**Background**

Installers of office and campus networks end building cables in racks, on snap-in keystone jacks that they choose and buy themselves. They need an empty, unshielded 24-port patch panel, one rack unit high, that holds the jacks and carries the cables behind them. It serves in dry indoor equipment rooms.

**Goals**

- Any jack goes in and comes out from behind, by thumb or flat screwdriver, with its neighbours in place.
- A seated jack's front is never proud of the panel's face, nor more than 1.5 mm behind it.
- Odd and even ports can be told apart when cords hide the print.
- Each cable is tied separately, in line with its port, with ties up to 9 mm wide. A pull on it must not reach the jack.
- No permanent set under 50 N of cables hanging evenly, 100 N pulling the cables rearward, or 50 N pushing a plug into any jack.
- All metal is one conductor, with a place for an M4 earth screw at either end.
- It arrives in one piece, ready for jacks.

**Constraints**

- Volume: 30,000 a year.
- Rack: 19-inch, IEC 60297. Face 482.6 ±0.3 by 43.6 ±0.2 mm; M6 screws on 465.1 by 31.75 mm; 450 mm between the posts. Nothing may sag out of its own rack unit.
- Jacks: nose 14.5 mm wide, 16 mm high and 10 mm long, ahead of the shoulders; body up to 35 mm behind them. They latch in an opening 14.7 to 15.0 by 19.3 to 19.5 mm, with an edge at most 1.6 mm thick. The fixed rib is 1 mm high.
- Depth at most 115 mm; mass at most 0.8 kg.
- Light grey, to match the cabinets.
- Maker: a sheet-metal shop. It builds dedicated tools for runs above about 10,000 a year. Its deburring tumbler takes parts up to 300 mm long.

---

**What the panel has to carry**

Nothing moves except the jacks' own latches, so the loads are few. A plug pushes one jack rearward with 50 N. The cables hang with 50 N in all, and can be pulled rearward with 100 N. The hanging load matters most, because it acts well behind the rack screws and tries to twist the whole panel about its ears.

Width is tight as well. The posts leave 450 mm. I make the body 444 mm wide, which leaves about 3 mm a side. Twenty-four ports at 18.4 mm take 441.6 mm of that.

**One wall or two**

The simplest panel latches the jacks in the face itself. Their shoulders then bear on the back of a 1.5 mm sheet, and a 10 mm nose stands more than 8 mm proud. The brief rules that out. Moulded seats could set the jacks back, but they are outside this shop's trade and add parts.

So there are two steel walls. The front plate has windows for the noses, and a jack retainer behind it has the latching seats. The retainer's back is 10.8 mm behind the face. With 0.07 mm of powder on each surface, a jack's front ends about 0.9 mm behind the face and still 0.7 mm inside the window.

**Letting a jack rock in without letting it out**

A jack hooks its rib over the seat's sill and rocks upright, so the top corner of its nose rises on the way in. At the back of the face, 9.3 mm ahead of the shoulders, the corner stands √(10² + 16² − 9.3²) = 16.42 mm high. That is a rise of 0.42 mm.

The window is 15.1 by 17.0 mm, or 16.86 mm high when coated. Its sill is 0.25 mm below the seat's, which leaves 0.61 mm above the nose. The jack can therefore rock in, yet cannot lift clear of its 1 mm rib.

The seats are 14.9 by 19.5 mm, and 14.76 by 19.36 mm coated. The retainer is 1.3 mm sheet, so its latching edge is 1.44 mm coated. Sheet of 1.5 mm would come to 1.64 mm and would not enter a 1.6 mm groove.

**Telling the ports apart**

A wider gap between groups of ports would mark them, but the width is used up. Instead, odd ports stand 1.5 mm above the middle line and even ports 1.5 mm below. This 3 mm step can be seen and felt from both sides. Above the highest seats, 5 mm of flat wall remains before the fold.

**Carrying the cables**

A full tray behind the jacks would be stiff. It would also fill four openings of about 86 by 66 mm in 2 mm steel, adding 0.36 kg and taking the panel past 1 kg. A bar on separate brackets would leave the installer something to assemble. I choose one cable shelf: five straps, 20 mm wide, and a bar with 48 tie slots, one pair behind each port.

The straps run level for 40 mm behind the retainer, clear of the 35 mm jack bodies. They lie 7 mm below the lowest sills, so a tilted jack's tail has room to drop. They then climb 8.5 mm at 35 degrees and bring the bar up towards the cables. The rear edge turns down as a 6.5 mm lip to stiffen the bar.

The hanging cables act 68.5 mm behind the strap welds. Five straps of 20 by 2 mm see 50 × 68.5 / (5 × 13.33) = 51 MPa. Three straps would see 86 MPa, and five in 1.5 mm sheet 91 MPa. Either leaves little for cables that hang unevenly. Overall depth is 100 mm; using the full 115 mm would only lengthen the lever.

Each tie slot is 4 by 13 mm. Its long side lies along the cable, and its straight part takes a 9 mm band.

**Joining three sheets into one frame**

The front plate is a channel, with a 9 mm top flange and a 7 mm bottom flange that runs on as five tongues to 25 mm. The retainer is a Z. Its top flange points forward under the plate's. Its bottom flange points back and runs on as five feet over the tongues. The straps lie on the feet.

One spot weld at each strap then takes all three sheets. Both electrodes can reach it, because the lap lies behind the retainer. With the bottom flange turned forward, the lap would be shut inside the box.

Windows and seats must line up, so the retainer locates itself. Four half-sheared pegs of 2.4 mm enter 2.6 mm notches in the plate's top flange, which sets it sideways within ±0.1 mm. Five more pegs under the feet meet the tips of the tongues and set the depth. A TIG tack fills each top notch. All the tacks are on uncoated steel, away from the zinc.

**Materials and tools**

At 30,000 a year, each piece gets its own progressive die.

- **Front plate:** DC01 steel, 1.5 mm. The webs between windows are 3.3 mm, just over two thicknesses, so they punch cleanly. Reliefs 3.25 mm deep reach past the folds beside the ears, so the corners don't tear.
- **Jack retainer:** DC01 steel, 1.3 mm. The webs between seats are 3.5 mm.
- **Cable shelf:** galvanised DX51D steel, 2 mm. The bend radius equals the thickness, to keep the zinc whole.

Each outer strap has a tapped M4 earth hole. A plug keeps powder off the thread and a ring around it, and the zinc protects that bare ring.

All three pieces are too long for the tumbler, so their edges are brushed. The frame is powder coated light grey after welding, which is enough for dry indoor rooms. Four slots, 2.5 mm wide, between the bottom flange and the retainer let the wash drain out.

Nothing is bought in for the panel itself. Jacks, ties, rack screws and earth leads belong to the installation.

**Order of assembly**

1. Stamp the pieces and brush their edges.
2. Lay the front plate in a clamp and slide the retainer in from behind until its pegs stop it.
3. Lay the shelf on the feet, toes against the retainer's fold, and make the five spot welds.
4. Tack the four top notches, no higher than the flange.
5. Plug the earth holes, powder coat and print.
6. Try a jack in a high and a low seat at both ends, and pack.

**Check against the brief**

- **Rack fit:** met. The coated face is 482.74 by 43.64 mm (482.6 ± 0.3 by 43.6 ± 0.2 allowed), the slots are on 465.1 by 31.75 mm and 6.46 mm high for M6, and the body is 444.1 mm wide between posts 450 mm apart.
- **Depth and mass:** met. Depth is 100.1 mm, of 115 allowed. About 87 cm³ of steel × 7.85 g/cm³ gives 0.68 kg before the coat, of 0.8 allowed.
- **Staying in the rack unit:** to be tested. The lip hangs 6.8 mm above the panel's bottom edge, against an estimated 1.6 mm of sag. The tongues lie at that edge, though, with only (44.45 − 43.64) / 2 = 0.4 mm to the limit of the unit. How far they dip, with the screws' play in the slots, has to be worked out before release.
- **Jack opening and recess:** met at nominal size, with a 14.76 by 19.36 mm seat (at least 14.7 by 19.3), a 1.44 mm edge (at most 1.6) and a 0.9 mm recess (at most 1.5). Thick sheet with a heavy coat brings the edge to 1.56 mm and the seat to 14.74 by 19.34 mm.
- **Fitting and releasing jacks:** to be tested. Only 0.19 mm is spare above the rocking nose, and the two folds can vary by about as much. If jacks bind, the windows must grow upward, by less than the 0.39 mm that would free the rib.
- **Odd from even:** met, by the 3 mm step.
- **Separate ties, 9 mm wide:** met, as the slots are straight for 11 mm. The pull runs through tie, bar, straps and frame to the rack, and bypasses the jack.
- **50 N of cables:** to be tested. The straps see only 51 MPa, but I estimate 125 MPa in the frame, close to the 140 MPa at which the softest DC01 may yield. A test on a harder coil won't settle that, so the orders for both steels must name a least yield strength.
- **100 N rearward pull:** to be tested. It bends the straps by only 100 × 9.5 / 66.7 = 14 MPa, but the frame has to be proved.
- **50 N on a plug:** to be tested, at the end seats as well.
- **Earthing:** met. The welds join all three pieces, and there is an M4 thread at each end.
- **One piece, light grey:** met, but the match with the cabinets isn't shown until the buyer names their shade.

Some weak spots stay open. The bar is not a handle: 50 N on one end strap alone would give 257 MPa and could bend it for good. If the buyer wants it to bear that, the end straps must be wider, or the whole shelf thicker. The earth holes lie in the lanes of cables 1 and 24, so a screw head there sits under a cable, which the buyer has yet to be asked about. The seats are coated and will not bond shielded jacks. A jack with a nose shorter than about 9.5 mm may miss the window, and is then held by its seat alone. Brushing long edges is extra handwork.

design.py (build123d, millimetres) builds the pieces and their assembly, and ends with product, the parts list, where each made piece names the folder of its shop programs. Its other words: bodies: what moves as one, the first standing still; joins: how the copies of a body hold; order: each copy with the way it comes from, and how far; stands: false if it is held, hung or bolted down; mounted: what a wall, door or bench holds; carries: the load of its use; yearly: how many are made in a year; spec: the ratings, loads, sizes and flows of such a product; tools: tool points with their payload.

FILE: design.py
"""24-port 1U staggered keystone patch panel, unshielded and unloaded: three steel stampings, welded and powder coated."""
from math import radians, tan

from build123d import *


T = 1.5                     # sheet of the front plate
BEND_R = 1.0                # inside radius of the folds of front plate and retainer
CORNER_R = 1.0              # corners of the blanks
COAT = 0.07                 # powder, 60 to 80 microns; all sizes are before the coat

# Rack face to IEC 60297 / EIA-310, 19-inch, 1U
PANEL_W = 482.6
PANEL_H = 43.5              # stays within 43.65 when coated
RACK_PITCH_X = 465.1
RACK_PITCH_Z = 31.75
RACK_SLOT_L = 10.5
RACK_SLOT_W = 6.6           # for M6
BODY_W = 444.0              # passes the 450 between the posts
EAR_R = 2.0
TOP_FLANGE = 9.0            # depth of the front plate's top flange
BOTTOM_FLANGE = 7.0         # leaves a slot before the retainer, through which the wash drains
TONGUE_END = 25.0           # the bottom flange runs on under each strap as a spot-weld lap
RELIEF_W = T                # notch between flange and ear
RELIEF_DEPTH = BEND_R + 1.5 * T     # reaches past the fold so that the corner doesn't tear

# Keystone ports, for a jack with a nose of 14.5 x 16, 10 long, and grooves 1.6 wide
PORTS = 24
PORT_PITCH = 18.4
STAGGER = 3.0               # odd ports stand this much above even ones
WINDOW_W = 15.1
WINDOW_H = 17.0             # coated, 0.6 over the nose: more than the 0.4 it rises as it rocks in, less than the rib that holds it
NOSE_PLAY = 0.25            # the seat's sill stands this much above the window's
PORT_R = 0.3
SEAT_W = 14.9               # keystone latching cut-out
SEAT_H = 19.5               # the jack's rib hooks over its sill, the latch under its head
SEAT_BACK = 10.8            # panel face to the jack's shoulders; the nose ends halfway through the window

# Jack retainer: a Z, which goes in one way only; lengths run from its back
RETAINER_T = 1.3            # the latching edges: 1.44 coated, 1.56 on a thick coil with a heavy coat
RETAINER_PLAY = 0.2         # it stands on the tongues, with this gap under the top flange
RETAINER_H = PANEL_H - 2 * T - RETAINER_PLAY
RETAINER_TOP = 8.0          # flange turned forward
RETAINER_BOTTOM = 4.0       # flange turned back
FOOT_L = 19.5               # it runs on as a foot over each tongue
SEAT_LIFT = (SEAT_H - WINDOW_H + RETAINER_PLAY) / 2 + NOSE_PLAY     # of the seats above the retainer's middle

# Half-sheared pegs locate the retainer: on top in notches of the flange, below against the tips of the tongues
PEG_D = 2.4
PEG_H = 0.75
NOTCHES = 4                 # a tack weld fills each
NOTCH_PITCH = 132.0
NOTCH_W = PEG_D + 0.2
NOTCH_DEPTH = 4.5
TOP_PEG_Y = TOP_FLANGE - NOTCH_DEPTH + PEG_D / 2 - SEAT_BACK
FOOT_PEG_Y = TONGUE_END + PEG_D / 2 - SEAT_BACK

# Cable shelf; lengths run back from the toes of the straps
SHELF_T = 2.0               # the straps are flat, and bear the cables by their thickness alone
SHELF_BEND_R = SHELF_T      # keeps the zinc whole
DEPTH = 100.0               # of the whole panel
TOE_Y = SEAT_BACK + BEND_R  # from the face: the toes lie on the retainer's feet, against its fold
SHELF_L = DEPTH - TOE_Y
STRAPS = 5
STRAP_W = 20.0
STRAP_PITCH = (BODY_W - STRAP_W) / (STRAPS - 1)
RAMP_Y = 40.0
RAMP_ANGLE = 35.0
RISE = 8.5
CREST_Y = RAMP_Y + RISE / tan(radians(RAMP_ANGLE))
BAR_W = 24.5
ROOT_R = 2.0                # eases the corners where the straps meet the bar
LIP_H = 6.5                 # turned down to stiffen the bar
TIE_SLOT_W = 4.0            # a tie's band lies along the slot, and may be up to 11 wide
TIE_SLOT_L = 13.0
TIE_SLOT_R = 1.0
TIE_PAIR = 8.5              # between the two slots of one cable
TIE_Y = 74.5
EARTH_D = 4.0               # tapped M4 for the screw of an earth lead
EARTH_Y = 58.0


def row(count, pitch):
    """Evenly spaced places about the middle of the panel, from the left."""
    return [(i - (count - 1) / 2) * pitch for i in range(count)]


def port_centres(lift=0):
    """(x, z) of the ports, from port 1 on the left."""
    return [(x, (-1) ** i * STAGGER / 2 + lift) for i, x in enumerate(row(PORTS, PORT_PITCH))]


def tie_slot_xs():
    """A pair of slots behind each port."""
    return [x + side for x in row(PORTS, PORT_PITCH) for side in row(2, TIE_PAIR)]


def folded_section(t, r, *corners):
    """The section of a folded sheet, from the (y, z) corners of its middle line."""
    with BuildSketch(Plane.YZ) as section:
        with BuildLine():
            FilletPolyline(*corners, radius=r + t / 2)
        trace(line_width=t)
    return section.sketch


def strap_gaps(y0, y1):
    """The four gaps between the straps, in plan."""
    with BuildSketch() as gaps:
        with Locations((0, (y0 + y1) / 2)), GridLocations(STRAP_PITCH, 0, STRAPS - 1, 1):
            Rectangle(STRAP_PITCH - STRAP_W, y1 - y0)
    return gaps.sketch


def corners_at(part, t, axis, *places):
    """The edges through the sheet that lie at these places along the axis."""
    through = part.edges().filter_by(GeomType.LINE).filter_by(lambda e: abs(e.length - t) < 1e-4)
    return [e for place in places for e in through.filter_by_position(axis, place - 1e-3, place + 1e-3)]


def make_front_plate():
    """Origin: the middle of the face."""
    z = (PANEL_H - T) / 2
    with BuildPart() as plate:
        # Channel, its bottom flange cut back to five tongues, its top flange notched
        extrude(folded_section(T, BEND_R, (TOP_FLANGE, z), (T / 2, z), (T / 2, -z), (TONGUE_END, -z)), BODY_W / 2, both=True)
        extrude(strap_gaps(BOTTOM_FLANGE, DEPTH), -PANEL_H, mode=Mode.SUBTRACT)
        with BuildSketch(Plane.XY.offset(PANEL_H / 2)):
            with Locations([(x, TOP_FLANGE) for x in row(NOTCHES, NOTCH_PITCH)]):
                SlotOverall(2 * NOTCH_DEPTH, NOTCH_W, rotation=90)
        extrude(amount=-T, mode=Mode.SUBTRACT)
        fillet(corners_at(plate, T, Axis.Y, TOP_FLANGE, BOTTOM_FLANGE, TONGUE_END), CORNER_R)
        # Ears, with bend reliefs and rack slots
        ear_w = (PANEL_W - BODY_W) / 2
        with BuildSketch(Plane.XZ) as ears:
            with GridLocations(BODY_W + ear_w, 0, 2, 1):
                Rectangle(ear_w, PANEL_H)
            fillet(ears.vertices().filter_by(lambda v: abs(v.X) > PANEL_W / 2 - T), EAR_R)
            with GridLocations(BODY_W + RELIEF_W, PANEL_H, 2, 2):
                SlotOverall(2 * RELIEF_DEPTH, RELIEF_W, rotation=90, mode=Mode.SUBTRACT)
            fillet(ears.vertices().filter_by(lambda v: abs(v.X) < RACK_PITCH_X / 2 and abs(v.Y) > z), CORNER_R)
            with GridLocations(RACK_PITCH_X, RACK_PITCH_Z, 2, 2):
                SlotOverall(RACK_SLOT_L, RACK_SLOT_W, mode=Mode.SUBTRACT)
        extrude(amount=-T)
        # Keystone windows
        with BuildSketch(Plane.XZ):
            with Locations(port_centres()):
                RectangleRounded(WINDOW_W, WINDOW_H, PORT_R)
        extrude(amount=-T, mode=Mode.SUBTRACT)
    return plate.part


def make_jack_retainer():
    """Origin: the middle of the back, on which the jacks' shoulders bear."""
    t = RETAINER_T
    z = (RETAINER_H - t) / 2
    with BuildPart() as retainer:
        # Z section, its bottom flange cut back to five feet
        extrude(folded_section(t, BEND_R, (-RETAINER_TOP, z), (-t / 2, z), (-t / 2, -z), (FOOT_L, -z)), BODY_W / 2, both=True)
        extrude(strap_gaps(RETAINER_BOTTOM, DEPTH), -RETAINER_H, mode=Mode.SUBTRACT)
        fillet(corners_at(retainer, t, Axis.Y, -RETAINER_TOP, RETAINER_BOTTOM, FOOT_L), CORNER_R)
        # Pegs, each with its pit behind it
        top_pegs = [Location((x, TOP_PEG_Y, z)) for x in row(NOTCHES, NOTCH_PITCH)]
        foot_pegs = [Location((x, FOOT_PEG_Y, -z), (180, 0, 0)) for x in row(STRAPS, STRAP_PITCH)]
        with Locations(top_pegs + foot_pegs):
            with Locations((0, 0, (t + PEG_H) / 2)):
                Cylinder(PEG_D / 2, PEG_H)
            with Locations((0, 0, (PEG_H - t) / 2)):
                Cylinder(PEG_D / 2, PEG_H, mode=Mode.SUBTRACT)
        # Keystone seats
        with BuildSketch(Plane.XZ):
            with Locations(port_centres(SEAT_LIFT)):
                RectangleRounded(SEAT_W, SEAT_H, PORT_R)
        extrude(amount=t, mode=Mode.SUBTRACT)
    return retainer.part


def make_cable_shelf():
    """Origin: under the toe of the middle strap."""
    t = SHELF_T
    toe_z, bar_z, lip_y, lip_z = t / 2, t / 2 + RISE, SHELF_L - t / 2, RISE + t - LIP_H
    with BuildPart() as shelf:
        # Straps, ramps, bar and lip
        section = folded_section(t, SHELF_BEND_R, (0, toe_z), (RAMP_Y, toe_z), (CREST_Y, bar_z), (lip_y, bar_z), (lip_y, lip_z))
        extrude(section, BODY_W / 2, both=True)
        extrude(strap_gaps(0, SHELF_L - BAR_W), RISE + t, mode=Mode.SUBTRACT)
        fillet(corners_at(shelf, t, Axis.Y, SHELF_L - BAR_W), ROOT_R)
        fillet(corners_at(shelf, t, Axis.Y, 0) + corners_at(shelf, t, Axis.Z, lip_z), CORNER_R)
        # Tie slots and earth holes
        with BuildSketch(Plane.XY.offset(RISE)):
            with Locations([(x, TIE_Y) for x in tie_slot_xs()]):
                RectangleRounded(TIE_SLOT_W, TIE_SLOT_L, TIE_SLOT_R)
            with Locations((0, EARTH_Y)), GridLocations(BODY_W - STRAP_W, 0, 2, 1):
                Circle(EARTH_D / 2)
        extrude(amount=t, mode=Mode.SUBTRACT)
    return shelf.part


if __name__ == "__main__":
    front_plate, jack_retainer, cable_shelf = make_front_plate(), make_jack_retainer(), make_cable_shelf()
    assembly = Compound(children=[
        Location((0, 0, PANEL_H / 2)) * front_plate,  # Front plate-1
        Location((0, SEAT_BACK, T + RETAINER_H / 2)) * jack_retainer,  # Jack retainer-1
        Location((0, TOE_Y, T + RETAINER_T)) * cable_shelf,  # Cable shelf-1
    ])

GREY = "#dddedd paint"
product = {
    "name": "24-port 1U staggered keystone patch panel",
    "yearly": 30000,
    "pieces": {
        "Front plate": {"folder": "front_plate", "material": "steel DC01", "finish": GREY},
        "Jack retainer": {"folder": "jack_retainer", "material": "steel DC01", "finish": GREY},
        "Cable shelf": {"folder": "cable_shelf", "material": "galvanised steel DX51D", "finish": GREY},
    },
    "bodies": {"frame": ["Front plate-1", "Jack retainer-1", "Cable shelf-1"]},
    "joins": [      # tacks and nuggets are not drawn
        ["Jack retainer-1", "Front plate-1", "weld"],       # the five spot welds below, then a TIG tack on the peg in each top notch
        ["Cable shelf-1", "Jack retainer-1", "weld"],       # a spot weld of 6 through each strap, foot and tongue, 7 behind the retainer
    ],
    "order": [
        {"put": ["Front plate-1"]},
        {"put": ["Jack retainer-1"], "from": [0, 1, 0], "travel": 30},
        {"put": ["Cable shelf-1"], "from": [0, 1, 0], "travel": 30},
    ],
    "carries": [{"on": ["Cable shelf-1"], "newtons": 50}],      # 24 tied cables, spread along the bar
    "stands": False,
    "mounted": ["Front plate-1"],       # by its ears, on four M6 screws and cage nuts that belong to the rack
    "spec": {
        "size": [PANEL_W, DEPTH, PANEL_H],
        "grams": 640,
        "mates": [["Front plate-1", "rack 19 1U"], ["Front plate-1", "keystone hole"], ["Jack retainer-1", "keystone hole"], ["Cable shelf-1", "M4"]],
        "swap": {"pull": [0, -1, 0], "grip": "Front plate-1", "tools": True},       # the whole panel; single jacks unlatch from behind
        "loads": [
            {"on": "Jack retainer-1", "newtons": 50, "way": [0, 1, 0], "at": [PORT_PITCH / 2, SEAT_BACK - RETAINER_T, (PANEL_H + STAGGER - WINDOW_H) / 2 + NOSE_PLAY]},      # a plug pushed home
            {"on": "Cable shelf-1", "newtons": 100, "way": [0, 1, 0], "at": [0, TOE_Y + TIE_Y, T + RETAINER_T + RISE + SHELF_T]},      # cables pulled at their ties
        ],
    },
}
